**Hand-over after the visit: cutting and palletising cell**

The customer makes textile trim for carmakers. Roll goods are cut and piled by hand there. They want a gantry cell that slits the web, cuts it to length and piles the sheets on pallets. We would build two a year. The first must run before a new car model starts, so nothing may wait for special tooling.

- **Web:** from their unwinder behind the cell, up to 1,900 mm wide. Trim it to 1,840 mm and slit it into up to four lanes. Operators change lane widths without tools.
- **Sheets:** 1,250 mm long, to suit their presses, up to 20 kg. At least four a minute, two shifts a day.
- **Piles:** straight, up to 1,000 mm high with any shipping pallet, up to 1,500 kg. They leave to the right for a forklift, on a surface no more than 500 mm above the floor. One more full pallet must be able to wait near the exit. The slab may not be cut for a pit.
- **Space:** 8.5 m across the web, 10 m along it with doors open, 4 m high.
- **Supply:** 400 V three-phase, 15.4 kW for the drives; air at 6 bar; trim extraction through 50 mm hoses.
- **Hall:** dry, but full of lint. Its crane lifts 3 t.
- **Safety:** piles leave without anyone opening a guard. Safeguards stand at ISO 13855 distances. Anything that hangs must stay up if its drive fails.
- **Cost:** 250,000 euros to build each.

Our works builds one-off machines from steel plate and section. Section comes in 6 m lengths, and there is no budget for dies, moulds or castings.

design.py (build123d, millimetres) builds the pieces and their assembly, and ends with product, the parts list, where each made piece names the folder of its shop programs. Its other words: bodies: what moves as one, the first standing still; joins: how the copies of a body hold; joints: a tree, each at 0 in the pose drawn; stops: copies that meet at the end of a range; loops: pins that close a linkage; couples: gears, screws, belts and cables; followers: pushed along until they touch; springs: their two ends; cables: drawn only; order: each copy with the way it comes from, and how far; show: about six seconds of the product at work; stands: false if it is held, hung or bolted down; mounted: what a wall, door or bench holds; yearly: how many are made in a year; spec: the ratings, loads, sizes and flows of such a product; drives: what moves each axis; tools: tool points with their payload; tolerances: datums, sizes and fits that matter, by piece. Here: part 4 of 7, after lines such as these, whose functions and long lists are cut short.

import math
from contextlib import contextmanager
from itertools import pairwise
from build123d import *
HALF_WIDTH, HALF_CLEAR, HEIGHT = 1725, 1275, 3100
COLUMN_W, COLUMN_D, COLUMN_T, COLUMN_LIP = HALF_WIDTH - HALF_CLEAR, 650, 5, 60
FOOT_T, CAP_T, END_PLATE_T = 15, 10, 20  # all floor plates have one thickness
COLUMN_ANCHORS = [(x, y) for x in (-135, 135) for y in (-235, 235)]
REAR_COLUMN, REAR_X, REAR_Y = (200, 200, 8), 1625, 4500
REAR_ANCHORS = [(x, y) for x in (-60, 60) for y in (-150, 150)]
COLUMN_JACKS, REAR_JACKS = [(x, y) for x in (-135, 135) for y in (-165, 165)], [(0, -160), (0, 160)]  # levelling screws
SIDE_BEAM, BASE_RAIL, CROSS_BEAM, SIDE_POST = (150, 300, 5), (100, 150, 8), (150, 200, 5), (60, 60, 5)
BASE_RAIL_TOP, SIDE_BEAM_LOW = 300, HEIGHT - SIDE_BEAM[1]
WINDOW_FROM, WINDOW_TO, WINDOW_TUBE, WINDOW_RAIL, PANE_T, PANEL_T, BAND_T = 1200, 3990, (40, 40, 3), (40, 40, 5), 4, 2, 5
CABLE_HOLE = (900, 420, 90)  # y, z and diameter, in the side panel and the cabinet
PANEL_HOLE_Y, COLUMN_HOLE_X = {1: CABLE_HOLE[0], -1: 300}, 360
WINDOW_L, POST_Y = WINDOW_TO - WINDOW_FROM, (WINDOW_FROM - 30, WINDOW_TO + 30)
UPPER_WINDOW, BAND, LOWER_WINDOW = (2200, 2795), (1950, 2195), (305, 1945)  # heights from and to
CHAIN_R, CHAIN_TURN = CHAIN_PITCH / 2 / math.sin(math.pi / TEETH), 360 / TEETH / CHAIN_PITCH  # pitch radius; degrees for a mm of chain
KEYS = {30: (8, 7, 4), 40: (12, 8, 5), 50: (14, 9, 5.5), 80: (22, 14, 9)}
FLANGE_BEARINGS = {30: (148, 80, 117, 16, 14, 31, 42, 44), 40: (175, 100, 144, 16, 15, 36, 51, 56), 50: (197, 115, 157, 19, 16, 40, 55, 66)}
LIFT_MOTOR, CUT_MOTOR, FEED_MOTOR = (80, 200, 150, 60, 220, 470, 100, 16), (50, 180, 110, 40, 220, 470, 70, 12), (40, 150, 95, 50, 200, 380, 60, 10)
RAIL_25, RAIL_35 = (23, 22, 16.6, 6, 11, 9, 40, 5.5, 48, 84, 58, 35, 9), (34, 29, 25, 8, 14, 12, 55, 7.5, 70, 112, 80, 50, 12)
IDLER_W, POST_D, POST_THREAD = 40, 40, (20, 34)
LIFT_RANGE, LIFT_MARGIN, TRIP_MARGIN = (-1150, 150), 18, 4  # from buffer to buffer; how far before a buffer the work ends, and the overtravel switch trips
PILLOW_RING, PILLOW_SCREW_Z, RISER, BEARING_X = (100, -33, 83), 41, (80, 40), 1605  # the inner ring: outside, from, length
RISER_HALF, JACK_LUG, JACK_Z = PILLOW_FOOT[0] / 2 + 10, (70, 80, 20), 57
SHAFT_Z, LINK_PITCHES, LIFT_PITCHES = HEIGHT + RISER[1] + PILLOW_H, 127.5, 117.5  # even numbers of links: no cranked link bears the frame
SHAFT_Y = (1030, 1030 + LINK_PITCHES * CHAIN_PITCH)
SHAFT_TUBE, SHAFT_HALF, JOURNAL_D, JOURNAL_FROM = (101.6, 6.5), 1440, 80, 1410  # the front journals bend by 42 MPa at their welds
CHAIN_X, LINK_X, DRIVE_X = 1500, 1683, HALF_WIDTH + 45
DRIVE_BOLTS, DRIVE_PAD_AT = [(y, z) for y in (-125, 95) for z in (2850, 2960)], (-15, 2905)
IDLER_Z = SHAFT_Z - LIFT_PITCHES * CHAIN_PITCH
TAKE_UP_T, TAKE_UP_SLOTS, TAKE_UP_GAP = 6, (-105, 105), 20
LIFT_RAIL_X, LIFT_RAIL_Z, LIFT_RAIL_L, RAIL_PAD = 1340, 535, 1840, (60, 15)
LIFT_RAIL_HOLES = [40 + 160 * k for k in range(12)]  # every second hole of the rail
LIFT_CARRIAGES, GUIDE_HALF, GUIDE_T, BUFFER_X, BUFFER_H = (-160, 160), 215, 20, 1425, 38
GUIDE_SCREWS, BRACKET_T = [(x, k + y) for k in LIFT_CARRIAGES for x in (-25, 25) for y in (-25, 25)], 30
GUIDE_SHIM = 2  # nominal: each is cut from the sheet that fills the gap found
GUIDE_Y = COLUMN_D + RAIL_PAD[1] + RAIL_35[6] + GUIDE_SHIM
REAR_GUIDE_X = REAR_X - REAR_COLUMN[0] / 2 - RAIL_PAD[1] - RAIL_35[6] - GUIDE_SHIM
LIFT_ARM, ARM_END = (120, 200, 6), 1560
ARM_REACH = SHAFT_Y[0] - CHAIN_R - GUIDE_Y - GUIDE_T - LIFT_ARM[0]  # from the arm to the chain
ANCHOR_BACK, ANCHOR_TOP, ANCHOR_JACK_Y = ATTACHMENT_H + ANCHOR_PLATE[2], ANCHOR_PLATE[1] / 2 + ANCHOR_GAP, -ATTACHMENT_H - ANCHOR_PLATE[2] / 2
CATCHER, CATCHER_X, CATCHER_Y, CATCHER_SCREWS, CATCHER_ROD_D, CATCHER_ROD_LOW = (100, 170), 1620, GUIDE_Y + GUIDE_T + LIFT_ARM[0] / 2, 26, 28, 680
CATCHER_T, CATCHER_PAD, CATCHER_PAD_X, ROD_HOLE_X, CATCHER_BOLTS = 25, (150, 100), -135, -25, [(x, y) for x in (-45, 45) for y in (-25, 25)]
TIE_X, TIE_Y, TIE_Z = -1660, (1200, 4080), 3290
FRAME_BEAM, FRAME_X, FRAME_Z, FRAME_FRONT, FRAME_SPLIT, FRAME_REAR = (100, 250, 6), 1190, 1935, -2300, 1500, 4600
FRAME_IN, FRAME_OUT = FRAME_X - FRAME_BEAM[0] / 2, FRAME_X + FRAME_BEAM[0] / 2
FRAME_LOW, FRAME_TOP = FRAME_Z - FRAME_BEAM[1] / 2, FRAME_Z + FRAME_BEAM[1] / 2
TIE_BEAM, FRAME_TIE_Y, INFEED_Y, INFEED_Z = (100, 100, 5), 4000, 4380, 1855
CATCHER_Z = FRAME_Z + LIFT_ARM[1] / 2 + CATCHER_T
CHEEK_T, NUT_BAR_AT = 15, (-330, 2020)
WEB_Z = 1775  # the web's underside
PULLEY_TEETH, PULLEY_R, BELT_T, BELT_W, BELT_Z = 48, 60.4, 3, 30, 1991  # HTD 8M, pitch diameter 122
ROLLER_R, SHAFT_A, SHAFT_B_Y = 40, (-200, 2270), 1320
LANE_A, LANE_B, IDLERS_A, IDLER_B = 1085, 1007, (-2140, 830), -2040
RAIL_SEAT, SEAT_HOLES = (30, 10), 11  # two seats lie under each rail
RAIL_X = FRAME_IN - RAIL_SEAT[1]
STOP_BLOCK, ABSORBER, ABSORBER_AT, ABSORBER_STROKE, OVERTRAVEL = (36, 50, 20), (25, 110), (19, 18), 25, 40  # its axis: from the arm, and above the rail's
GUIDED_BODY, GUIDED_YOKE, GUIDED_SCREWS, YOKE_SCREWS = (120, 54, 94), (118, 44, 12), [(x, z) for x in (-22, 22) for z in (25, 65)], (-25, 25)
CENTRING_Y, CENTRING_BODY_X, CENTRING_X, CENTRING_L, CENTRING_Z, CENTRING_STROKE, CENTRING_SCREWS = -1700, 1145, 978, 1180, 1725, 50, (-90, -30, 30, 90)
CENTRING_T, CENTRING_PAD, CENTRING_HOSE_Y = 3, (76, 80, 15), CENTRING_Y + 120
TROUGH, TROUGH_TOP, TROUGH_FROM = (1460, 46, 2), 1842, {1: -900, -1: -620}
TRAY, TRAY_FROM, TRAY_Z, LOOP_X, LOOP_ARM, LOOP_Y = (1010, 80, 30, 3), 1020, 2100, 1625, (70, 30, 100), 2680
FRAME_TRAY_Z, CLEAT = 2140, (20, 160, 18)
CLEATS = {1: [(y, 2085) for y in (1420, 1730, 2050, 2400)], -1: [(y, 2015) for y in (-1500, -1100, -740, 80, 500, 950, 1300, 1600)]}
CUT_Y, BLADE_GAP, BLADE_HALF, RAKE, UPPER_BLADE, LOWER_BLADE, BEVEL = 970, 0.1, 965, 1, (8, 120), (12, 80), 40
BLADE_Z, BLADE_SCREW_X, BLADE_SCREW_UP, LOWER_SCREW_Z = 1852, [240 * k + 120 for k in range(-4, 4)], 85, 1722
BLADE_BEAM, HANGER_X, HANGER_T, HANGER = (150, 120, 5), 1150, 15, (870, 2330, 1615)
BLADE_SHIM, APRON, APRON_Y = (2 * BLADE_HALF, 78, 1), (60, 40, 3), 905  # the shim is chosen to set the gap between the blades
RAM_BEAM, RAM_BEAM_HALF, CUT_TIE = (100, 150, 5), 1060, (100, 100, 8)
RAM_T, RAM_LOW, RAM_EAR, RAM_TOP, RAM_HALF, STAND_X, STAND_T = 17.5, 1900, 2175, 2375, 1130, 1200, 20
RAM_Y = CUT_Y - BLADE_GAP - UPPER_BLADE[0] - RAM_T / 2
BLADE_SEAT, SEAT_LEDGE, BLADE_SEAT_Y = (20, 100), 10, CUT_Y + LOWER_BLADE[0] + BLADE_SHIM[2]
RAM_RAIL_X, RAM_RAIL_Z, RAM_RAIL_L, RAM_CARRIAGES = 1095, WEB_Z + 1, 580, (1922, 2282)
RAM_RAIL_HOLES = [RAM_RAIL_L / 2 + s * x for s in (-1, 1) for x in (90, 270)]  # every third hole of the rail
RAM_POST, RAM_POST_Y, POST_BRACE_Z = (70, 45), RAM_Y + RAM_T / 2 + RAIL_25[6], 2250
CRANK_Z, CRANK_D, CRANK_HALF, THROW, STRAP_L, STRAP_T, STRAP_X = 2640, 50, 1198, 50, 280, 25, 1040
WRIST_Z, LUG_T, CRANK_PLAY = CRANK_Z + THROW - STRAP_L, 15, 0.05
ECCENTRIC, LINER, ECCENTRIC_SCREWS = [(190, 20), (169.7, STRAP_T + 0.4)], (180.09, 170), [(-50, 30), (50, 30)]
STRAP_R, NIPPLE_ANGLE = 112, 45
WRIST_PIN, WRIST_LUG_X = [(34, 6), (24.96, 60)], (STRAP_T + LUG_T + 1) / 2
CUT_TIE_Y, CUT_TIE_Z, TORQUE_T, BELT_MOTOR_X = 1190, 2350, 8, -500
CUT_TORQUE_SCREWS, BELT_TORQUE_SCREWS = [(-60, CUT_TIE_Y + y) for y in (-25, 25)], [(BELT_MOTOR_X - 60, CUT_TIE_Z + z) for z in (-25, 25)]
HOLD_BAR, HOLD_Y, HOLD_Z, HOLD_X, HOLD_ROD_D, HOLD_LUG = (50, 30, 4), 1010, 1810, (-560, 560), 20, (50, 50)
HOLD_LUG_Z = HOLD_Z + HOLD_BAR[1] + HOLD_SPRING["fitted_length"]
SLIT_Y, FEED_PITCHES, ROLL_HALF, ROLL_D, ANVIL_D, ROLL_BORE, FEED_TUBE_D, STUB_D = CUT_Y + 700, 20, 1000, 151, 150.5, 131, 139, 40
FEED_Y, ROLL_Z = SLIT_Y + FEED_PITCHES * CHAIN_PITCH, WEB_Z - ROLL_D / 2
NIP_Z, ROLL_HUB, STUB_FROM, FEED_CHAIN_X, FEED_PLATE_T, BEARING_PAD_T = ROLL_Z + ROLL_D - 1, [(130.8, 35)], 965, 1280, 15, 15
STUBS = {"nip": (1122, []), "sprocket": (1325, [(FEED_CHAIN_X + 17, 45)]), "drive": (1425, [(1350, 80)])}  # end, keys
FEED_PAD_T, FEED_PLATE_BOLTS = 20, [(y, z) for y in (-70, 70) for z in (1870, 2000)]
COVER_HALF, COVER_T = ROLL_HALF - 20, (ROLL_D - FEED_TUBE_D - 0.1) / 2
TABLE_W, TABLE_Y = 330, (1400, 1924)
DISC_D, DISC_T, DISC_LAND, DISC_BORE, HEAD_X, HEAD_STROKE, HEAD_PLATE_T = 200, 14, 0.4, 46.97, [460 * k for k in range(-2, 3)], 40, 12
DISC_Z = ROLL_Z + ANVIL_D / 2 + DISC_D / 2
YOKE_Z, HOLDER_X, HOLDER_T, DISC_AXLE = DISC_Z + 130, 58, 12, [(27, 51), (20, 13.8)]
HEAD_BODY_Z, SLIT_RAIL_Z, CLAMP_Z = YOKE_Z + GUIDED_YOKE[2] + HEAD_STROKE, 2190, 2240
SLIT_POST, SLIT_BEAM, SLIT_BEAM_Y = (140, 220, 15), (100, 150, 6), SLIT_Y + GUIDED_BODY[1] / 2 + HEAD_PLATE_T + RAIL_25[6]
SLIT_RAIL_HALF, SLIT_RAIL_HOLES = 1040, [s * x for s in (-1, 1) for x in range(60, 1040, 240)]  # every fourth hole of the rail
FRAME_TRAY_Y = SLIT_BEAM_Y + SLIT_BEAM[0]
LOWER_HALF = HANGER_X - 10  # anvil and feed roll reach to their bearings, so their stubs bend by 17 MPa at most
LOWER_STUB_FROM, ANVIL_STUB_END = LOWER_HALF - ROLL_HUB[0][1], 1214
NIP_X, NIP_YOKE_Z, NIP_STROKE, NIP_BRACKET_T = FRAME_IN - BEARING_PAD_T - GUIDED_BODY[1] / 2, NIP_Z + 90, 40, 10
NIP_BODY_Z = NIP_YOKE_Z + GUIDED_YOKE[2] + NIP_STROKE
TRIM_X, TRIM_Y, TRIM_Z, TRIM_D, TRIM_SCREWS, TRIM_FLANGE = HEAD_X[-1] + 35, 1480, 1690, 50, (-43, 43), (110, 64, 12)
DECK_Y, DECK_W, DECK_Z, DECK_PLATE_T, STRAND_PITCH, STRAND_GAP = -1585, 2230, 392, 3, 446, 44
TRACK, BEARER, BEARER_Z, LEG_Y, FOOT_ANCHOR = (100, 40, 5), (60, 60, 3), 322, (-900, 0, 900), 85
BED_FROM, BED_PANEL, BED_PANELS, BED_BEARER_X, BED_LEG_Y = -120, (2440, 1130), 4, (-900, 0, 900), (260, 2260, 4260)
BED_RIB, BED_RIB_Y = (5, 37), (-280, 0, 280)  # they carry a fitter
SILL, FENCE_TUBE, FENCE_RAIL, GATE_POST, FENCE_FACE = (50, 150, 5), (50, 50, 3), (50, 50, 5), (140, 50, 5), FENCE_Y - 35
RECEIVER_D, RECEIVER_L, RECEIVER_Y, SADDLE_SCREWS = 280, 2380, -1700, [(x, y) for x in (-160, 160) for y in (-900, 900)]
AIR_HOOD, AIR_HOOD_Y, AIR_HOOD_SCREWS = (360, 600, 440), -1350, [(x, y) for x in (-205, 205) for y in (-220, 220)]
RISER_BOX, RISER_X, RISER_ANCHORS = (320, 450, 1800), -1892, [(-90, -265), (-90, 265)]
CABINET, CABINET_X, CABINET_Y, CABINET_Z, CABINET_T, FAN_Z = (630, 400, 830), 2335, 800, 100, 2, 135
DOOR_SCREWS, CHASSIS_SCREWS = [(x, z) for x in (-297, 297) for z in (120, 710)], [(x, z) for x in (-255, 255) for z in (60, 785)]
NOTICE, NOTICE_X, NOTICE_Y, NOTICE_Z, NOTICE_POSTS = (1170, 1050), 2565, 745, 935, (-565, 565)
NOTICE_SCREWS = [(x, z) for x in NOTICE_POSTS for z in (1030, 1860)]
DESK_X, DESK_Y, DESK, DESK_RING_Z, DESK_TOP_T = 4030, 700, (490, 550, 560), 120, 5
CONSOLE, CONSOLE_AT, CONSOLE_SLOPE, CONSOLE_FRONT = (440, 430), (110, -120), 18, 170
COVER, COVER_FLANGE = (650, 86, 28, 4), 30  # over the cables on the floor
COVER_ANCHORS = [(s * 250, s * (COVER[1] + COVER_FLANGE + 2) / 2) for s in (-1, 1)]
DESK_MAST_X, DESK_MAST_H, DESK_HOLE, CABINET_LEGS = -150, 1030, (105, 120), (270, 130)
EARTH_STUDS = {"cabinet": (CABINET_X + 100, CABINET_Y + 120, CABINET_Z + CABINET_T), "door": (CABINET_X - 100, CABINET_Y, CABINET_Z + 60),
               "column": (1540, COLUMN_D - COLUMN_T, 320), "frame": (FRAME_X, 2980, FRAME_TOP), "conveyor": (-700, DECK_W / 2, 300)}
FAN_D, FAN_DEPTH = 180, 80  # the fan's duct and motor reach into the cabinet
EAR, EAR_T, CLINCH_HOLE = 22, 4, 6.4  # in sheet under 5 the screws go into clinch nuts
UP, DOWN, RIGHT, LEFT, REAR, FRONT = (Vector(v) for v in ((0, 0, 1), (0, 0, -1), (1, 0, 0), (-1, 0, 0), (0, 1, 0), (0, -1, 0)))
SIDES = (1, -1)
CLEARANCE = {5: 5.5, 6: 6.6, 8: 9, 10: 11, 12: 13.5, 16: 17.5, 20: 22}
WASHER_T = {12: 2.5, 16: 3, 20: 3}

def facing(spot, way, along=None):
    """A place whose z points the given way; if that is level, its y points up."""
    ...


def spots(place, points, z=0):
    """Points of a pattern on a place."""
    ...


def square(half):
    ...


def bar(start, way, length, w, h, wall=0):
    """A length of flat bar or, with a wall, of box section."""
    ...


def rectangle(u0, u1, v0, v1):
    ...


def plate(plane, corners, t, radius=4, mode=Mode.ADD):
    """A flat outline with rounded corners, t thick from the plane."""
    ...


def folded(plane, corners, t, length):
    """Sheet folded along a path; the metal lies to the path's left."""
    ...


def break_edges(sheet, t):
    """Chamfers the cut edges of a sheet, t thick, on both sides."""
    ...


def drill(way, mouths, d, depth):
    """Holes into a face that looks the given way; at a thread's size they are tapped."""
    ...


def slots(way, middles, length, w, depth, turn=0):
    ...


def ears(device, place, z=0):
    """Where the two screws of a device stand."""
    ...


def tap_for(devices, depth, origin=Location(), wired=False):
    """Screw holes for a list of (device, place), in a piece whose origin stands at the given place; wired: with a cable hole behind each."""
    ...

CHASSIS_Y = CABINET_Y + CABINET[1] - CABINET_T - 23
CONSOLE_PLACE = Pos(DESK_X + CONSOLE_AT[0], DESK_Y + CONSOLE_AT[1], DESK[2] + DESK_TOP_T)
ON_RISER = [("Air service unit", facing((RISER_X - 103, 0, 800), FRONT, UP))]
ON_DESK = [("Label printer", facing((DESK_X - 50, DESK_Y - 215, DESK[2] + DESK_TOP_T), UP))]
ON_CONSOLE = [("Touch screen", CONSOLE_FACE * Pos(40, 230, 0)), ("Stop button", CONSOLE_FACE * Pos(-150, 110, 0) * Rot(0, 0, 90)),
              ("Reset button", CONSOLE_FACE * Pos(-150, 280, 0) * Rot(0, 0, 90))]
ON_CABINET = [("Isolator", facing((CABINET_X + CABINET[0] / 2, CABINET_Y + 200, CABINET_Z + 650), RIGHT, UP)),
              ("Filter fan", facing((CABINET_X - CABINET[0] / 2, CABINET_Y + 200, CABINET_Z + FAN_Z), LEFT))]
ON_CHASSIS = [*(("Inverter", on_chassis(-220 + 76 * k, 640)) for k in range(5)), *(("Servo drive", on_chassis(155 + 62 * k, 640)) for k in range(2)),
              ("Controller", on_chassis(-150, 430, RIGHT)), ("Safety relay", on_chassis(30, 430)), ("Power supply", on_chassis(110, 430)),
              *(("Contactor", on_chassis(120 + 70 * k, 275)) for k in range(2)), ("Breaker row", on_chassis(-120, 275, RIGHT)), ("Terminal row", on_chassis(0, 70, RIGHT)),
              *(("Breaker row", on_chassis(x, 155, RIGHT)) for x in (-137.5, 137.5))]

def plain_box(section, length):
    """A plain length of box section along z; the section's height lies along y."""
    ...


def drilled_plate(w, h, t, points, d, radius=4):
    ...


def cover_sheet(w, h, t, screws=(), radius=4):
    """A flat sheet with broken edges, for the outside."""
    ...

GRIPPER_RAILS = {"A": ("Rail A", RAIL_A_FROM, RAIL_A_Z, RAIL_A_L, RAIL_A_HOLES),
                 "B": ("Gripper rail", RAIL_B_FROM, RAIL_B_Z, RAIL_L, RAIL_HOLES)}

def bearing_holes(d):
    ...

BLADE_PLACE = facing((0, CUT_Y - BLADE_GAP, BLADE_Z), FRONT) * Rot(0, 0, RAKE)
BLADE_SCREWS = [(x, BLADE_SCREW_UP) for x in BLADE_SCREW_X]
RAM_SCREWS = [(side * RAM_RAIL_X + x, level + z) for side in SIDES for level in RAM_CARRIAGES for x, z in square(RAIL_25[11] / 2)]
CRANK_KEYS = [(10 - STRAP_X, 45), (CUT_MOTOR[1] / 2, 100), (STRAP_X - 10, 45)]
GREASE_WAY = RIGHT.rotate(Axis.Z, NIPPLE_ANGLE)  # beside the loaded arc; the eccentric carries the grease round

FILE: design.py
def make_air_hood():
    """Top and ends; the receiver passes through the ends."""
    (w, length, high), half = AIR_HOOD, AIR_HOOD[1] / 2
    with BuildPart() as hood:
        folded(Plane.YZ.offset(2 - w / 2), [(half, 4), (half, high), (-half, high), (-half, 4)], 2, w - 4)
        slots(REAR, [(0, half, 30)], 2 * RECEIVER_D + 10, RECEIVER_D + 10, length, 90)
    return hood.part


def make_air_hood_side():
    w, length, high = AIR_HOOD
    with BuildPart() as side:
        folded(Plane.XZ.offset(-length / 2), [(w / 2 + 48, 2), (w / 2, 2), (w / 2, high)], 2, length)
        drill(UP, [(x, y, 2) for x, y in AIR_HOOD_SCREWS if x > 0], 6.6, 2)
    return side.part


def make_riser_base():
    return drilled_plate(RISER_BOX[0], RISER_BOX[1] + 150, FOOT_T, RISER_ANCHORS, 15)


def make_riser_cap():
    return cover_sheet(*RISER_BOX[:2], 3)


def make_riser():
    """The casing beside the left column; it carries the air service unit."""
    x, y = RISER_BOX[0] / 2, RISER_BOX[1] / 2
    with BuildPart() as riser:
        folded(Plane.XY.offset(FOOT_T), [(x, y), (-x, y), (-x, -y), (x, -y)], 2, RISER_BOX[2] - FOOT_T)
        tap_for(ON_RISER, 2, Pos(RISER_X, y, 0), wired=True)
    return riser.part


# ---------------------------------------------------------------- Controls

def make_cabinet_shell():
    half, deep, t = CABINET[0] / 2, CABINET[1], CABINET_T
    with BuildPart() as shell:
        folded(Plane.XY.offset(t), [(half - 36, 0), (half, 0), (half, deep), (-half, deep), (-half, 0), (36 - half, 0)], t, CABINET[2] - 2 * t)
        drill(FRONT, [(x, 0, z) for x, z in DOOR_SCREWS], CLINCH_HOLE, t)
        for way in (LEFT, RIGHT):
            drill(way, [way * half + Vector(0, CABLE_HOLE[0] - CABINET_Y, CABLE_HOLE[1] - CABINET_Z)], CABLE_HOLE[2], t)
        drill(LEFT, [(-half, deep / 2, FAN_Z)], FAN_D + 10, t)  # behind the fan
        slots(REAR, [(x, deep, z) for x in (-200, 0, 200) for z in range(600, 800, 24)], 170, 10, t)  # where its air leaves
        slots(LEFT, [(-half, deep / 2, z) for z in range(600, 800, 24)], 300, 10, t)
        tap_for(ON_CABINET, t, Pos(CABINET_X, CABINET_Y, CABINET_Z), wired=True)
    return shell.part


def make_cabinet_lid():
    return cover_sheet(*CABINET[:2], CABINET_T)


def make_cabinet_leg():
    return plain_box(BEARER, CABINET_Z - FOOT_T)


def make_cabinet_door():
    return cover_sheet(CABINET[0] - 8, CABINET[2] - 8, CABINET_T, [(x, z - CABINET[2] / 2) for x, z in DOOR_SCREWS])


def make_chassis_stud():
    return drilled_plate(30, 30, 20, [(0, 0)], 8, 0)


def make_chassis():
    with BuildPart() as chassis:
        plate(Plane.XZ.offset(-3), rectangle(-275, 275, 30, 805), 3)
        drill(FRONT, [(x, 0, z) for x, z in CHASSIS_SCREWS], 9, 3)
        tap_for(ON_CHASSIS, 3, Pos(CABINET_X, CHASSIS_Y, CABINET_Z))
    return chassis.part


def make_floor_cover():
    length, w, high, t = COVER
    side = [(w / 2 + COVER_FLANGE, t), (w / 2, t), (w / 2, high)]
    with BuildPart() as cover:
        folded(Plane.YZ.offset(-length / 2), [*side, *((-y, z) for y, z in side[::-1])], t, length)
        drill(UP, [(x, y, t) for x, y in COVER_ANCHORS], CLEARANCE[8], t)
    return cover.part


def make_notice_panel():
    return cover_sheet(*NOTICE, 2, [(x, z - NOTICE_Z - NOTICE[1] / 2) for x, z in NOTICE_SCREWS], 50)


def make_notice_post():
    with BuildPart() as post:
        bar((0, 0, FOOT_T), UP, NOTICE_Z + NOTICE[1] - 60, *WINDOW_RAIL)
        drill(FRONT, [(0, -WINDOW_RAIL[1] / 2, z) for _, z in NOTICE_SCREWS[:2]], 5, WINDOW_RAIL[2])
    return post.part


def make_desk_leg():
    return plain_box(FENCE_TUBE, DESK[2] - FOOT_T)


def make_desk_front_rail():
    return plain_box(FENCE_TUBE, DESK[0] - FENCE_TUBE[0])


def make_desk_side_rail():
    return plain_box(FENCE_TUBE, DESK[1] - FENCE_TUBE[0])


def make_desk_mast():
    return plain_box(WINDOW_TUBE, DESK_MAST_H - DESK_RING_Z + 25)


def make_mast_head():
    return plain_box(WINDOW_TUBE, 260)


def make_desk_top():
    with BuildPart() as top:
        plate(Plane.XY, rectangle(-280, 345, -DESK[1] / 2 - 25, 320), DESK_TOP_T, 10)
        break_edges(top, DESK_TOP_T)
        drill(UP, [(*DESK_HOLE, DESK_TOP_T)], 25, DESK_TOP_T)  # cable way
        tap_for(ON_DESK, DESK_TOP_T, Pos(DESK_X, DESK_Y, DESK[2]), wired=True)
    return top.part


CONSOLE_SECTION = [(CONSOLE[1], 0), (CONSOLE[1], CONSOLE_FRONT + CONSOLE[1] * math.tan(math.radians(CONSOLE_SLOPE))), (0, CONSOLE_FRONT), (0, 0)]


def make_console():
    with BuildPart() as console:
        folded(Plane.YZ.offset(2 - CONSOLE[0] / 2), CONSOLE_SECTION, 2, CONSOLE[0] - 4)
        tap_for(ON_CONSOLE, 2, CONSOLE_PLACE, wired=True)
    return console.part


def make_console_side():
    with BuildPart() as side:
        plate(Plane.YZ.offset(-1), CONSOLE_SECTION, 2)
        break_edges(side, 2)
    return side.part


# ---------------------------------------------------------------- Putting it together
# Each call below places a copy, gives it to a body and adds its step to the order. A move leads from the copy's place outward.
# All set screws, and all screws on the lifting frame and the drives, go in with thread locker.

PLACES, BODIES, JOINS, ORDER, MOUNTED = {}, {"portal": []}, [], [], []
JOINTS, STOPS, LOOPS, COUPLES, FOLLOWERS, SPRINGS, DRIVES, TOOLS = [], [], [], [], [], [], [], []
OPEN_STEPS, OPEN_BODY = [ORDER], ["portal"]
HAND = {1: "Right", -1: "Left"}


def listed(vector):
    return [round(c, 4) + 0 for c in Vector(vector)]


def along(place):
    return Plane(place).z_dir


def turned_round(side):
    """Half a turn about z for the left side."""
    return Rot(0, 0, 90 - 90 * side)


def copy_of(name, place, body=None):
    PLACES.setdefault(name, []).append(place)
    copy = f"{name}-{len(PLACES[name])}"
    BODIES.setdefault(body or OPEN_BODY[-1], []).append(copy)
    return copy


def step(copies, *moves):
    if len(moves) > 1:
        way = {"path": [listed(move) for move in moves]}
    else:
        way = {"from": listed(moves[0].normalized()), "travel": round(moves[0].length)} if moves else {}
    OPEN_STEPS[-1].append({"put": copies, **way})
    return copies


def put(name, place, *moves, body=None, **joins):
    """One copy; weld=, press= or glue= names what it is joined to."""
    [copy] = step([copy_of(name, place, body)], *moves)
    for kind, others in joins.items():
        JOINS.extend([copy, other, kind] for other in ([others] if isinstance(others, str) else others))
    return copy


def put_all(name, places, *moves):
    return step([copy_of(name, place) for place in places], *moves)


def put_unit(case, output, place, body, *moves, output_place=None, case_body=None):
    """The fixed and the moving part of a bought unit."""
    return step([copy_of(case, place, case_body), copy_of(output, output_place or place, body)], *moves)


def thread_on(name, place):
    copy = copy_of(name, place)
    OPEN_STEPS[-1].append({"put": [copy], "in_place": "threaded"})
    return copy


@contextmanager
def aside(group, *moves, body=None):
    """What is built on the bench first and then brought as one."""
    OPEN_STEPS.append([])
    OPEN_BODY.append(body or OPEN_BODY[-1])
    yield
    OPEN_BODY.pop()
    steps = OPEN_STEPS.pop()
    OPEN_STEPS[-1].append({"group": group, "steps": steps})
    step(["@" + group], *moves)


@contextmanager
def on(body):
    OPEN_BODY.append(body)
    yield
    OPEN_BODY.pop()


def screws(size, way, heads, kind="Screw", clear=5, then=()):
    """Screws whose heads bear at the given points and look the given way."""
    return put_all(f"{kind} M{size[0]}x{size[1]}", [facing(head, way) for head in heads], way * (size[1] + clear), *then)


def screws_on(size, place, points, z, kind="Screw", **way_in):
    return screws(size, along(place), spots(place, points, z), kind, **way_in)


def set_screw(size, axis, way, d):
    """Its tip bears on a shaft of diameter d."""
    return screws(size, way, [Vector(axis) + way * (d / 2 + size[1])], "Set screw")


def anchors(name, points):
    MOUNTED.extend(put_all(name, [Pos(*point) for point in points], UP * 60))


def devices(items, travel=30):
    for name, place in items:
        put(name, place, along(place) * (travel + FAN_DEPTH * (name == "Filter fan")))
        screws((5, 10), along(place), ears(name, place, EAR_T), "Button screw", clear=travel - 25)


def clinch_nuts(sheet, way, seats):
    for seat in seats:
        put("Clinch nut", facing(seat, way), way * 10, press=sheet)


def nuts_behind(items, sheet, t):
    for name, place in items:
        clinch_nuts(sheet, -along(place), ears(name, place, -t))


def cable_bush(d, mouth, way, wall):
    put(f"Cable bush {d}", facing(mouth, way), way * 30, press=wall)


def key(d, seat, origin, way=RIGHT):
    """A key in its seat, on a shaft that runs the given way from its origin."""
    return put(f"Key {KEYS[d][0]}x{seat[1]}", facing(Vector(origin) + way * seat[0] + UP * (d / 2 - KEYS[d][2]), UP, way), UP * 20)


def sprocket_key(x, y):
    put("Key 22x70", Pos(x, y, SHAFT_Z + JOURNAL_D / 2 - KEYS[JOURNAL_D][2]), UP * 20)


def hub(name, place, d, screw_z, move):
    """A keyed wheel slides onto its shaft and is held there by its set screw."""
    wheel = put(name, place, move)
    set_screw((8, 20), (place * Pos(0, 0, screw_z)).position, Plane(place).x_dir, d)
    return wheel


def flange_bearing(d, place, fixed_body, turning_body, move):
    put_unit(f"Bearing {d} housing", f"Bearing {d} ring", place, turning_body, move, case_body=fixed_body)
    with on(turning_body):
        set_screw((6, 8), (place * Pos(0, 0, FLANGE_BEARINGS[d][6] - 5.5)).position, UP, d)


def washed_bolts(size, way, seats, then=(), kind="Bolt"):
    """Bolts on washers, for the wide holes of cast housings."""
    put_all(f"Washer M{size[0]}", [facing(seat, way) for seat in seats], way * 10, *then)
    screws(size, way, [Vector(seat) + way * WASHER_T[size[0]] for seat in seats], kind, then=then)


def bearing_bolts(d, place, *then):
    washed_bolts((16, 40) if d > 40 else (12, 30), along(place), spots(place, bearing_holes(d), FLANGE_BEARINGS[d][4]), then)


def hinge(body, carrier, at, axis, **more):
    JOINTS.append({"name": body, "type": "hinge", "on": carrier, "moves": body, "at": listed(at), "axis": listed(axis), **more})


def slide(body, carrier, at, axis, travel, name=None, **more):
    JOINTS.append({"name": name or body, "type": "slide", "on": carrier, "moves": body, "at": listed(at), "axis": listed(axis), "range": list(travel), **more})


def stop(joint, at, *between):
    STOPS.append({"joint": joint, "at": at, "between": list(between)})


def couple(follows, drive, between, **how):
    COUPLES.append({"follows": follows, "drive": drive, "between": list(between), **how})


def drive(joint, by, rated, peak, speed, brake=False):
    DRIVES.append({"joint": joint, "by": list(by), "rated": rated, "peak": peak, "speed": speed, "brake": brake})


def idler(name, place, body, then=()):
    """A wheel on its own bearings, screwed to the post or lug under the place."""
    _, wheel = put_unit(name + " sleeve", name, place, body, along(place) * 60, *then)
    screws_on((20, 70), place, [(0, 0)], IDLER_W)
    hinge(body, OPEN_BODY[-1], place.position, along(place))
    return wheel


def guide(rail, carriage, place, size, holes, carriages, screw):
    """A rail with its carriages, given as (place along the rail, body)."""
    copies = step([copy_of(rail, place), *(copy_of(carriage, place * Pos(x, 0, 0), body) for x, body in carriages)], along(place) * 70)
    screws_on(screw, place, [(x, 0) for x in holes], size[1] - size[5], clear=size[6])
    return copies[1:]


def rail_stops(place, ends):
    pads = put_all("Rail stop", [place * Pos(x, 0, 0) for x in ends], along(place) * 40)
    screws_on((6, 20), place, [(x, 0) for x in ends], 13)
    return pads


def legs(name, points, turn, *, under):
    """Legs with feet, welded under the given pieces; gives where their anchors stand."""
    for (x, y), above in zip(points, under):
        leg = put(name, Pos(x, y, FOOT_T), DOWN * 60, weld=above)
        put("Foot", Pos(x, y, 0) * Rot(0, 0, turn(x, y)), DOWN * 60, weld=leg)
    return [(Pos(x, y, 0) * Rot(0, 0, turn(x, y)) * Pos(FOOT_ANCHOR, 0, 0)).position for x, y in points]


# ---------------------------------------------------------------- The portal's sides

WINDOW_Y, BAND_Z = (WINDOW_FROM + WINDOW_TO) / 2, sum(BAND) / 2
BUFFER_Z = [FRAME_Z + end + s * (GUIDE_HALF + BUFFER_H) for s, end in zip((-1, 1), LIFT_RANGE)]


def lift_rails(side):
    return [facing((side * LIFT_RAIL_X, COLUMN_D + RAIL_PAD[1], LIFT_RAIL_Z), REAR, UP), facing((side * (REAR_GUIDE_X + GUIDE_SHIM + RAIL_35[6]), REAR_Y, LIFT_RAIL_Z), LEFT * side, UP)]


def buffer_places(side):
    return [facing((side * BUFFER_X, GUIDE_Y + GUIDE_T / 2, z), way) for z, way in zip(BUFFER_Z, (UP, DOWN))]


def side_frame(side):
    """Two columns, side beam and base rail are one weldment, with the pads for all that is screwed to it."""
    out, outer, hand = RIGHT * side, side * HALF_WIDTH, HAND[side]
    front, rear = Pos(side * (HALF_CLEAR + COLUMN_W / 2), COLUMN_D / 2, 0), Pos(side * REAR_X, REAR_Y, 0)
    with aside(f"{hand} side", UP * 300):
        base = put("Column base", front)
        column = put(f"{hand} column", Pos(side * HALF_CLEAR, 0, 0), UP * 100, weld=base)
        put("Column cap", front * Pos(0, 0, HEIGHT - CAP_T), UP * 100, weld=column)
        beam = put(f"{hand} side beam", Pos(outer, 0, 0), REAR * 100, weld=column)
        rail = put(f"{hand} base rail", Pos(outer, 0, 0), REAR * 100, weld=column)
        post = put("Rear column", rear * turned_round(side), REAR * 100, weld=[beam, rail])
        put("Rear base", rear, DOWN * 100, weld=post)
        put("Rear cap", rear * Pos(0, 0, HEIGHT - CAP_T), UP * 100, weld=post)
        put("Catcher pad", Pos(side * (CATCHER_X - ROD_HOLE_X), CATCHER_Y, SIDE_BEAM_LOW - CATCHER_T) * turned_round(side), DOWN * 100, weld=beam)
        posts = [put("Side post", Pos(outer - side * SIDE_POST[0] / 2, y, 0) * turned_round(side), out * 200, weld=[beam, rail]) for y in POST_Y]
        tray = put("Cable tray", facing((outer - side * (SIDE_POST[0] + TRAY[1] / 2), TRAY_FROM + TRAY[0] / 2, TRAY_Z - TRAY[3]), DOWN, REAR), -out * 100, weld=posts[0])
        put("Loop clamp", Pos(side * LOOP_X, TRAY_FROM + TRAY[0] - 20, TRAY_Z), UP * 50, weld=tray)
        put("Window band", Pos(outer, WINDOW_Y, BAND_Z) * turned_round(side), out * 200, weld=posts)
        for place, upright in zip(lift_rails(side), (column, post)):
            put("Rail pad", place, along(place) * 100, weld=upright)
        for z, upper in ((BUFFER_Z[0] - BRACKET_T, False), (BUFFER_Z[1], True)):
            bracket = put("Buffer bracket", Pos(side * BUFFER_X, GUIDE_Y + GUIDE_T / 2, z), REAR * 100, weld=column)
            put("Gusset", Pos(side * BUFFER_X, COLUMN_D, z + BRACKET_T * upper) * Rot(0, 180 * (not upper), 0), REAR * 150, weld=[column, bracket])
        for y, way in zip(SHAFT_Y, (REAR, FRONT)):
            riser = put("Bearing riser", Pos(side * BEARING_X, y, HEIGHT), UP * 100, weld=beam)
            if side > 0:
                put("Jack lug", facing(Vector(BEARING_X, y, HEIGHT + JACK_LUG[1] / 2) + way * RISER_HALF, way), UP * 100, weld=[beam, riser])
        if side > 0:
            put("Earth stud", facing(EARTH_STUDS["column"], FRONT), FRONT * 200, weld=column)
            put("Drive pad", facing((outer, SHAFT_Y[1] + DRIVE_PAD_AT[0], DRIVE_PAD_AT[1]), RIGHT), RIGHT * 100, weld=beam)
        else:
            ties = [put("Tie post", facing((TIE_X, y, HEIGHT), REAR), UP * 100, weld=beam) for y in TIE_Y]
            put("Tie rod", facing((TIE_X, TIE_Y[0], TIE_Z), REAR), FRONT * 3100, weld=ties)
    screws((16, 40), UP, spots(front, COLUMN_JACKS, 43) + spots(rear, REAR_JACKS, 43), "Bolt")  # they set the rails plumb, and are backed off once the bases are grouted
    anchors("Column anchor", spots(front, COLUMN_ANCHORS) + spots(rear, REAR_ANCHORS))
    cable_bush(90, (side * (HALF_CLEAR + COLUMN_HOLE_X), COLUMN_D, CABLE_HOLE[1]), REAR, column)
    for place in lift_rails(side):
        guide("Lift rail", "Lift carriage", place, RAIL_35, LIFT_RAIL_HOLES, [(FRAME_Z + z - LIFT_RAIL_Z, "frame") for z in LIFT_CARRIAGES], (8, 30))
    return [put("Buffer", place, along(place) * 60) for place in buffer_places(side)]


def take_up(side, y):
    """The bottom idler of a lift chain."""
    face, inward = side * (HALF_WIDTH - BASE_RAIL[0]), LEFT * side
    wheel_at = facing((side * (CHAIN_X + IDLER_W / 2), y, IDLER_Z), inward)
    with aside(f"{HAND[side]} take up {y:.0f}", inward * 200):
        bracket = put("Take up", Pos(face, y, IDLER_Z) * turned_round(side))
        put("Lift idler post", facing((face - side * TAKE_UP_T, y, IDLER_Z), inward), inward * 50, weld=bracket)
        body = f"lift idler {len(PLACES['Take up'])}"
        wheel = idler("Idler sprocket", wheel_at, body)
    screws((8, 16), inward, [(face - side * TAKE_UP_T, y + k, IDLER_Z) for k in TAKE_UP_SLOTS], clear=250)
    screws((8, 40), UP, [(face + side * 22, y, BASE_RAIL_TOP + TAKE_UP_GAP + TAKE_UP_T)])
    return body, wheel


def bed():
    """The dark floor inside the portal."""
    bearers = []
    for k, x in enumerate(BED_BEARER_X, 1):
        with aside(f"bed bearer {k}", UP * 400):
            bearers.append(put("Bed bearer", facing((x, BED_FROM, BEARER_Z), REAR)))
            feet = legs("Leg", [(x, y) for y in BED_LEG_Y], lambda x, y: 0, under=bearers[-1:] * 3)
        anchors("Foot anchor", feet)
    for k in range(BED_PANELS):
        top = Pos(0, BED_FROM + (k + 0.5) * BED_PANEL[1], DECK_Z)
        with aside(f"bed panel {k + 1}", UP * 3000):
            panel = put("Bed panel", top, weld=bearers)
            for y in BED_RIB_Y:
                put("Bed rib", top * facing((-BED_PANEL[0] / 2, y, -3 - BED_RIB[1] / 2), RIGHT), DOWN * 50, weld=panel)


# ---------------------------------------------------------------- The lifting frame and what rides on it

def rail_ends(letter, side):
    """The stop faces at the front and the rear end of a gripper's rail, on the shock absorber's axis; z points away from the rail."""
    _, first, z, length, _ = GRIPPER_RAILS[letter]
    return [facing((side * (FRAME_IN - ABSORBER_AT[0]), y, z + ABSORBER_AT[1]), way, RIGHT * side) for y, way in ((first, FRONT), (first + length, REAR))]


def frame_weldment():
    """Gives the guide plates as (copy, screw heads, way)."""
    guides = {}
    tie = put("Frame tie", facing((-FRAME_IN, FRAME_TIE_Y, FRAME_Z), RIGHT))
    tails = {side: put(f"{HAND[side]} frame tail", Pos(side * FRAME_X, 0, FRAME_Z), RIGHT * side * 100, weld=tie) for side in SIDES}
    hangers, stands, posts = [], [], []
    for side, tail in tails.items():
        out, inward = RIGHT * side, LEFT * side
        arm = put(f"{HAND[side]} frame arm", Pos(side * FRAME_X, 0, FRAME_Z), FRONT * 100, weld=tail)
        put("Nut bar", facing((side * (FRAME_OUT - FRAME_BEAM[2]), *NUT_BAR_AT), inward), FRONT * 2400, weld=arm)
        put("Centring pad", Pos(side * FRAME_X, CENTRING_Y, FRAME_LOW - CENTRING_PAD[2]), DOWN * 50, weld=arm)
        for letter, (_, first, z, _, holes) in GRIPPER_RAILS.items():
            for hole in holes[::SEAT_HOLES]:
                put("Rail seat", facing((side * RAIL_X, first + hole, z), inward, REAR), inward * 50, weld=arm)
            for place in rail_ends(letter, side):
                put("Stop block", place, inward * 50, weld=arm)
        put("Chain trough", Pos(side * FRAME_IN, TROUGH_FROM[side] + TROUGH[0] / 2, 0) * turned_round(side), DOWN * 100, weld=arm)
        for y, z in CLEATS[side]:
            put("Cable cleat", facing((side * FRAME_OUT, y, z), out), out * 50, weld=arm if y < FRAME_SPLIT else tail)
        loop_arm = facing((side * FRAME_OUT, LOOP_Y, 2000), out)
        put("Loop clamp", loop_arm * Pos(0, 0, LOOP_ARM[2]), out * 50, weld=put("Loop arm", loop_arm, out * 50, weld=tail))
        if side > 0:
            put("Earth stud", Pos(*EARTH_STUDS["frame"]), UP * 30, weld=tail)
        else:
            put("Feed pad", facing((-FRAME_OUT, FEED_Y, FRAME_Z), LEFT), out * 50, weld=tail)
        put("Frame cap", facing((side * FRAME_X, FRAME_FRONT, FRAME_Z), FRONT), FRONT * 50, weld=arm)
        put("Frame cap", facing((side * FRAME_X, FRAME_REAR, FRAME_Z), REAR), REAR * 50, weld=tail)
        for y, beam in zip(SHAFT_Y, (arm, tail)):
            chain = y - CHAIN_R
            lift_arm = put("Lift arm", facing((side * FRAME_OUT, chain - ARM_REACH - LIFT_ARM[0] / 2, FRAME_Z), out), out * 100, weld=beam)
            anchor = put("Chain anchor", Pos(side * CHAIN_X, chain, FRAME_Z), REAR * 100, weld=lift_arm)
            put("Anchor lug", Pos(side * CHAIN_X, chain + ANCHOR_JACK_Y, FRAME_Z + ANCHOR_TOP), UP * 50, weld=anchor)
            if beam == arm:
                put("Catcher pad", Pos(side * (CATCHER_X + CATCHER_PAD_X), CATCHER_Y, CATCHER_Z - CATCHER_T), UP * 50, weld=lift_arm)
                place = facing((side * LIFT_RAIL_X, GUIDE_Y + GUIDE_T * (side > 0), FRAME_Z), FRONT * side)
                guides[side, 0] = put("Guide plate", place, FRONT * 100, weld=lift_arm), spots(place, GUIDE_SCREWS, GUIDE_T * (side < 0)), REAR
        guide_arm = put("Guide arm", facing((side * FRAME_OUT, REAR_Y, FRAME_Z), out), out * 100, weld=tail)
        place = facing((side * REAR_GUIDE_X - GUIDE_T * (side > 0), REAR_Y, FRAME_Z), RIGHT)
        guides[side, 1] = put("Guide plate", place, out * 100, weld=guide_arm), spots(place, GUIDE_SCREWS, GUIDE_T * (side < 0)), inward
        for name, y in (("Short", IDLERS_A[0]), ("Short", IDLERS_A[1]), ("Long", IDLER_B)):
            put(f"{name} idler post", facing((side * FRAME_IN, y, BELT_Z), inward), inward * 100, weld=arm)
        put("Bearing pad", facing((side * FRAME_IN, SHAFT_B_Y, BELT_Z), inward), inward * 100, weld=arm)
        put("Bearing pad", facing((side * FRAME_IN, INFEED_Y, INFEED_Z), inward), inward * 100, weld=tail)
        put("Centring pad", facing((side * FRAME_IN, FEED_Y, NIP_BODY_Z + FRAME_X - CENTRING_BODY_X), inward, UP), inward * 100, weld=tail)  # for the nip's cylinder, which is the same
        hangers.append(put("Cutter hanger", Pos(side * HANGER_X - HANGER_T * (side < 0), 0, 0), DOWN * 100, weld=[arm, tail]))
        stands.append(put("Stand", Pos(side * STAND_X - STAND_T * (side < 0), 0, 0), UP * 100, weld=arm))
        posts.append(put("Slitter post", facing((side * STAND_X, SLIT_BEAM_Y + SLIT_BEAM[0] / 2, FRAME_TOP + SLIT_POST[1] / 2), out), UP * 100, weld=tail))
    beam = put("Blade beam", facing((-HANGER_X, BLADE_SEAT_Y + BLADE_SEAT[0] + BLADE_BEAM[0] / 2, WEB_Z - BLADE_BEAM[1] / 2), RIGHT), DOWN * 300, weld=hangers)
    put("Blade seat", Pos(0, BLADE_SEAT_Y, WEB_Z), DOWN * 300, weld=beam)
    for side, stand in zip(SIDES, stands):
        post = put("Ram post", facing((side * RAM_RAIL_X, RAM_POST_Y, RAM_RAIL_Z + RAM_RAIL_L / 2), FRONT, UP * side), LEFT * side * 100, weld=[beam, f"{HAND[side]} frame arm-1"])
        put("Gusset", facing((side * STAND_X, RAM_POST_Y + RAM_POST[1], POST_BRACE_Z), REAR, DOWN * side), LEFT * side * 50 + REAR * 50, weld=[post, stand])
    put("Apron", facing((-HANGER_X, APRON_Y, WEB_Z - APRON[1] / 2), RIGHT), DOWN * 300, weld=hangers)
    table, _ = (put("Table", Pos(0, y, WEB_Z), DOWN * 300, weld=hangers) for y in TABLE_Y)
    for side in SIDES:
        put("Trim hood", Pos(side * TRIM_X, TRIM_Y, WEB_Z), UP * 50, weld=table)
    put("Guillotine tie", Pos(0, CUT_TIE_Y, CUT_TIE_Z), UP * 500, weld=stands)
    beam = put("Slitter beam", Pos(0, SLIT_BEAM_Y, SLIT_RAIL_Z), UP * 700, weld=posts)
    for side in SIDES:
        tray = beam
        for row in (0.5, 1.5):
            tray = put("Cable tray", facing((side * TRAY[0] / 2, FRAME_TRAY_Y + row * TRAY[1], FRAME_TRAY_Z - TRAY[3]), DOWN), REAR * 50, weld=tray)
    return guides


def roll(body, name, y, z, stubs, covered, carrier="frame"):
    """A tube with welded hubs and stubs; gives the piece that the web runs on."""
    half = ROLL_HALF if name == "Idle tube" else LOWER_HALF
    face = tube = put(name, facing((-half, y, z), RIGHT))
    for side, stub in zip(SIDES, stubs):
        disc = put("Roll hub", facing((side * (half - ROLL_HUB[0][1]), y, z), RIGHT * side), RIGHT * side * 100, weld=tube)
        shift = ANVIL_STUB_END - STUBS["nip"][0] if (name, stub) == ("Anvil tube", "Nip") else 0
        put(f"{stub} stub", Pos(side * shift, y, z) * turned_round(side), RIGHT * side * 100, weld=disc)
    if covered:
        face = put("Roll cover", facing((-COVER_HALF, y, z), RIGHT), RIGHT * 2500, glue=tube)
    hinge(body, carrier, (0, y, z), RIGHT)
    return face


def idle_roll(body, carrier, y, z, *moves, covered=False):
    """A roll that the web turns, between two flange bearings that face each other."""
    places = [facing((side * (FRAME_IN - BEARING_PAD_T), y, z), LEFT * side) for side in SIDES]
    with aside(body + " roll", *moves, body=body):
        face = roll(body, "Idle tube", y, z, ("Nip", "Nip"), covered, carrier)
        for place in places:
            flange_bearing(STUB_D, place, carrier, body, -along(place) * 100)
    with on(carrier):
        for place in places:
            bearing_bolts(STUB_D, place, along(place) * 50, UP * 500)
    return face


def nip(feed_face):
    """Air presses the nip roll on any web to 39 thick, yields to a splice, and lifts the roll for threading."""
    for side in SIDES:
        yoke, body = (Pos(side * NIP_X, FEED_Y, z) * turned_round(side) for z in (NIP_YOKE_Z, NIP_BODY_Z))
        with aside(f"{HAND[side]} nip cylinder", LEFT * side * 30, UP * 500):
            cylinder = put_unit("Guided cylinder", "Guided cylinder yoke", body * Rot(0, 0, 90), "nip lift", output_place=yoke * Rot(0, 0, 90))
            with on("nip lift"):
                put("Nip bracket", yoke, DOWN * 50)
                screws((8, 20), DOWN, spots(yoke, [(0, y) for y in YOKE_SCREWS], -NIP_BRACKET_T))
        screws((8, 65), LEFT * side, [(body * Pos(-GUIDED_BODY[1] / 2, y, z)).position for y, z in GUIDED_SCREWS])
    slide("nip lift", "frame", (0, FEED_Y, NIP_YOKE_Z), UP, (0, NIP_STROKE))  # the rolls meet with 10 of the stroke left
    drive("nip lift", cylinder, 1260, 1500, 200)  # both cylinders at 6 bar, lifting and pressing; one is named for the pair
    couple("nip", "feed", [idle_roll("nip", "nip lift", FEED_Y, NIP_Z, UP * 5, REAR * 250, UP * 600, covered=True), feed_face], friction=True)


def feed():
    """Anvil roll, feed roll, nip roll and infeed roll."""
    faces, sprockets = {}, []
    for body, y, stubs in (("anvil", SLIT_Y, ("Sprocket", "Nip")), ("feed", FEED_Y, ("Sprocket", "Drive"))):
        with aside(body + " roll", DOWN * 300, body=body):
            faces[body] = roll(body, f"{body.title()} tube", y, ROLL_Z, stubs, body == "feed")
        for side in SIDES:
            place = facing((side * (HANGER_X + HANGER_T), y, ROLL_Z), RIGHT * side)
            flange_bearing(STUB_D, place, "frame", body, RIGHT * side * 300)
            bearing_bolts(STUB_D, place)
        with on(body):
            key(STUB_D, STUBS["sprocket"][1][0], (0, y, ROLL_Z))
            sprockets.append(hub("Sprocket", facing((FEED_CHAIN_X, y, ROLL_Z), RIGHT), STUB_D, 25, RIGHT * 100))
    couple("anvil", "feed", sprockets, belt=thread_on("Feed chain", facing((FEED_CHAIN_X, SLIT_Y, ROLL_Z), RIGHT)))
    with on("feed"):
        key(STUB_D, STUBS["drive"][1][0], (0, FEED_Y, ROLL_Z), LEFT)
    seat = facing((-FRAME_OUT - FEED_PAD_T, FEED_Y, ROLL_Z), LEFT)
    with aside("feed drive", LEFT * 200):
        put("Feed plate", seat)
        drive("feed", put_unit("Feed motor", "Feed motor shaft", seat * Pos(0, 0, FEED_PLATE_T), "feed", LEFT * 50), 290, 435, 390)
        screws((10, 30), RIGHT, spots(seat, square(FEED_MOTOR[6])))
    screws_on((12, 30), seat, [(y, z - ROLL_Z) for y, z in FEED_PLATE_BOLTS], FEED_PLATE_T, "Bolt")
    nip(faces["feed"])
    idle_roll("infeed", "frame", INFEED_Y, INFEED_Z, DOWN * 400)  # the web comes down from the entry roll and turns under it

def slitter():
    for side in SIDES:
        put("Trim elbow", facing((side * HANGER_X, TRIM_Y, TRIM_Z), LEFT * side), DOWN * 200)
        screws((6, 25), RIGHT * side, [(side * (HANGER_X + HANGER_T), TRIM_Y + y, TRIM_Z) for y in TRIM_SCREWS])
    rail = facing((0, SLIT_BEAM_Y, SLIT_RAIL_Z), FRONT)
    carriages = guide("Slitter rail", "Slitter carriage", rail, RAIL_25, SLIT_RAIL_HOLES, [(x, f"head {k}") for k, x in enumerate(HEAD_X, 1)], (6, 20))
    pads = rail_stops(rail, (-SLIT_RAIL_HALF - 12, SLIT_RAIL_HALF + 12))
    for k, x in enumerate(HEAD_X, 1):
        head, holder, disc = f"head {k}", f"knife {k}", f"disc {k}"
        back, yoke, axle = rail * Pos(x, 0, RAIL_25[6]), Pos(x, SLIT_Y, YOKE_Z), facing((x + HOLDER_X, SLIT_Y, DISC_Z), LEFT)
        race = axle * Pos(0, 0, DISC_AXLE[0][1])
        with aside(f"slitter {k}", FRONT * 80, UP * 700, body=head):
            put("Head plate", back)
            cylinder = put_unit("Guided cylinder", "Guided cylinder yoke", Pos(x, SLIT_Y, HEAD_BODY_Z), holder, FRONT * 60, output_place=yoke)
            screws((8, 65), FRONT, [(x + u, SLIT_Y - GUIDED_BODY[1] / 2, HEAD_BODY_Z + z) for u, z in GUIDED_SCREWS])
            with on(holder):
                put("Disc holder", yoke, DOWN * 50)
                put("Disc guard", yoke, DOWN * 250)
                screws((8, 25), DOWN, spots(yoke, [(u, 0) for u in YOKE_SCREWS], -HOLDER_T - 2))
                with aside(f"disc set {k}", DOWN * 250):
                    blade = put("Slitting disc", race, body=disc)
                    _, ring = put_unit("Disc bearing inner", "Disc bearing outer", race, disc, LEFT * 30)
                    JOINS.append([ring, blade, "press"])
                    put("Disc axle", axle, RIGHT * 30)
                put("Washer M12", race * Pos(0, 0, DISC_T), LEFT * 60)
                screws_on((12, 80), race, [(0, 0)], DISC_T + 2.5)
        with on(head):
            screws_on((6, 20), back, square(RAIL_25[11] / 2), HEAD_PLATE_T)
            lever = put("Clamping lever", facing((x, SLIT_BEAM_Y, CLAMP_Z), FRONT), FRONT * 70)
        free, end = HEAD_X[1] - HEAD_X[0] - GUIDED_BODY[0], SLIT_RAIL_HALF - RAIL_25[9] / 2 - HEAD_X[-1]
        travel = (-end if k == 1 else -free, end if k == len(HEAD_X) else free)
        slide(head, "frame", back.position, RIGHT, travel, holds_by=[lever, "Slitter beam-1"])
        stop(head, travel[0], *((carriages[0], pads[0]) if k == 1 else (f"Head plate-{k}", f"Head plate-{k - 1}")))
        stop(head, travel[1], *((carriages[-1], pads[1]) if k == len(HEAD_X) else (f"Head plate-{k}", f"Head plate-{k + 1}")))
        slide(holder, head, yoke.position, UP, (0, HEAD_STROKE))  # the disc meets the anvil with 10 of the stroke left
        drive(holder, cylinder, 750, 750, 200)
        hinge(disc, holder, (x, SLIT_Y, DISC_Z), RIGHT)


def ram():
    """The ram with its blade and the sprung bar that holds the web down."""
    with aside("ram", UP * 1000, body="ram"):
        beam = put("Ram", Pos(0, RAM_Y, 0))
        put("Ram beam", facing((-RAM_BEAM_HALF, RAM_Y - (RAM_T + RAM_BEAM[0]) / 2, RAM_EAR + RAM_BEAM[1] / 2), RIGHT), FRONT * 100, weld=beam)
        for x in (side * STRAP_X + s * WRIST_LUG_X for side in SIDES for s in SIDES):
            put("Wrist lug", Pos(x, RAM_Y, WRIST_Z), UP * 100, weld=beam)
        for x in HOLD_X:
            lug = put("Hold down lug", Pos(x, HOLD_Y, HOLD_LUG_Z), REAR * 100, weld=beam)
            put("Rod bush", Pos(x, HOLD_Y, HOLD_LUG_Z), UP * 100, press=lug)
        put("Upper blade", BLADE_PLACE, REAR * 100)
        screws((8, 25), REAR, spots(BLADE_PLACE, BLADE_SCREWS))
        with aside("hold down", DOWN * 350, body="hold down"):
            foot = put("Hold down bar", Pos(0, HOLD_Y, HOLD_Z))
            for x in HOLD_X:
                put("Hold down rod", Pos(x, HOLD_Y, HOLD_Z + HOLD_BAR[1]), UP * 50)
                screws((10, 20), DOWN, [(x, HOLD_Y, HOLD_Z + HOLD_BAR[1] - HOLD_BAR[2])], clear=HOLD_BAR[1])
                spring = put("Hold down spring", Pos(x, HOLD_Y, HOLD_Z + HOLD_BAR[1]), UP * 300)
                SPRINGS.append({"copy": spring, "from": ["hold down", [x, HOLD_Y, HOLD_Z + HOLD_BAR[1]]], "to": ["ram", [x, HOLD_Y, HOLD_LUG_Z]]})
        with on("hold down"):
            washers = put_all("Large washer M10", [Pos(x, HOLD_Y, HOLD_LUG_Z + HOLD_LUG[1]) for x in HOLD_X], UP * 30)
            screws((10, 20), UP, [(x, HOLD_Y, HOLD_LUG_Z + HOLD_LUG[1] + 2.5) for x in HOLD_X])
    with on("ram"):
        screws((6, 25), FRONT, [(x, RAM_Y - RAM_T / 2, z) for x, z in RAM_SCREWS])
    slide("ram", "frame", (0, RAM_Y, WRIST_Z), UP, (-2 * THROW, 0))
    slide("hold down", "ram", (0, HOLD_Y, HOLD_Z), UP, (0, 2 * THROW - HOLD_Z + WEB_Z))
    stop("hold down", 0, washers[-1], lug)
    FOLLOWERS.append({"joint": "hold down", "between": [foot, "Blade seat-1"], "toward": -1})


def guillotine():
    put("Blade shim", facing((0, CUT_Y + LOWER_BLADE[0], WEB_Z - LOWER_BLADE[1] / 2), REAR), FRONT * 15, DOWN * 150)
    put("Lower blade", Pos(0, CUT_Y, WEB_Z), FRONT * 15, DOWN * 150)
    screws((8, 30), FRONT, [(x, CUT_Y, LOWER_SCREW_Z) for x in BLADE_SCREW_X])
    for side in SIDES:
        guide("Ram rail", "Gripper carriage", facing((side * RAM_RAIL_X, RAM_POST_Y, RAM_RAIL_Z), FRONT, UP), RAIL_25, RAM_RAIL_HOLES, [(z - RAM_RAIL_Z, "ram") for z in RAM_CARRIAGES], (6, 25))
    ram()
    gearbox, bearings = facing((0, RAM_Y, CRANK_Z), RIGHT), [facing((side * STAND_X, RAM_Y, CRANK_Z), LEFT * side) for side in SIDES]
    with aside("crank", UP * 500, body="guillotine"):
        put("Crank shaft", Pos(0, RAM_Y, CRANK_Z))
        key(CRANK_D, CRANK_KEYS[1], (0, RAM_Y, CRANK_Z))
        motor = put_unit("Guillotine motor", "Guillotine motor shaft", gearbox, "guillotine", RIGHT * 1300, case_body="frame")
        with on("frame"):
            put("Crank torque plate", Pos(0, RAM_Y, CRANK_Z), LEFT * 1300)
            screws((12, 30), LEFT, spots(gearbox, square(CUT_MOTOR[6]), -TORQUE_T), "Bolt")
        for side, bearing in zip(SIDES, bearings):
            out, strap = RIGHT * side, f"{HAND[side].lower()} strap"
            ring = facing((side * (STRAP_X - STRAP_T / 2), RAM_Y, CRANK_Z + THROW), out)
            sheave = ring * Pos(0, 0, (STRAP_T - ECCENTRIC[1][1]) / 2 - ECCENTRIC[0][1])
            cover = sheave * Pos(0, 0, ECCENTRIC[0][1] + ECCENTRIC[1][1])
            key(CRANK_D, CRANK_KEYS[2], (0, RAM_Y, CRANK_Z), out)
            put("Eccentric", sheave, out * 500)
            set_screw((8, 20), (sheave * Pos(0, -THROW, ECCENTRIC[0][1] / 2)).position, DOWN, CRANK_D)
            with aside(strap, out * 500, body=strap):
                eye = put("Strap", ring)
                put("Strap liner", ring, out * 50, press=eye)  # the eccentric's flange and cover shut it in
                put("Wrist bush", ring * Pos(0, -STRAP_L, 0), out * 50, press=eye)
                nipple = ring * facing(GREASE_WAY * STRAP_R + UP * STRAP_T / 2, GREASE_WAY)
                put("Grease nipple", nipple, along(nipple) * 20)
            put("Eccentric cover", cover, out * 500)
            screws_on((8, 20), cover, ECCENTRIC_SCREWS, 4)
            flange_bearing(CRANK_D, bearing, "frame", "guillotine", out * 100)
            hinge(strap, "guillotine", ring.position, RIGHT)
            LOOPS.append({"between": [strap, "ram"], "at": [side * STRAP_X, RAM_Y, WRIST_Z], "axis": listed(RIGHT)})
    for side, bearing in zip(SIDES, bearings):
        bearing_bolts(CRANK_D, bearing)
        with on("ram"):
            put("Wrist pin", facing((side * (STRAP_X + WRIST_LUG_X + LUG_T / 2 + WRIST_PIN[0][1]), RAM_Y, WRIST_Z), LEFT * side), RIGHT * side * 80)
            for s in SIDES:
                set_screw((8, 20), (side * STRAP_X + s * WRIST_LUG_X, RAM_Y, WRIST_Z), FRONT, WRIST_PIN[1][0])
    screws((8, 20), UP, [(x, y, CUT_TIE_Z + CUT_TIE[1] / 2 + TORQUE_T) for x, y in CUT_TORQUE_SCREWS])
    hinge("guillotine", "frame", gearbox.position, RIGHT)
    drive("guillotine", motor, 300, 450, 720, brake=True)  # 6 kN at the blade, 9 at the peak, and more toward the bottom
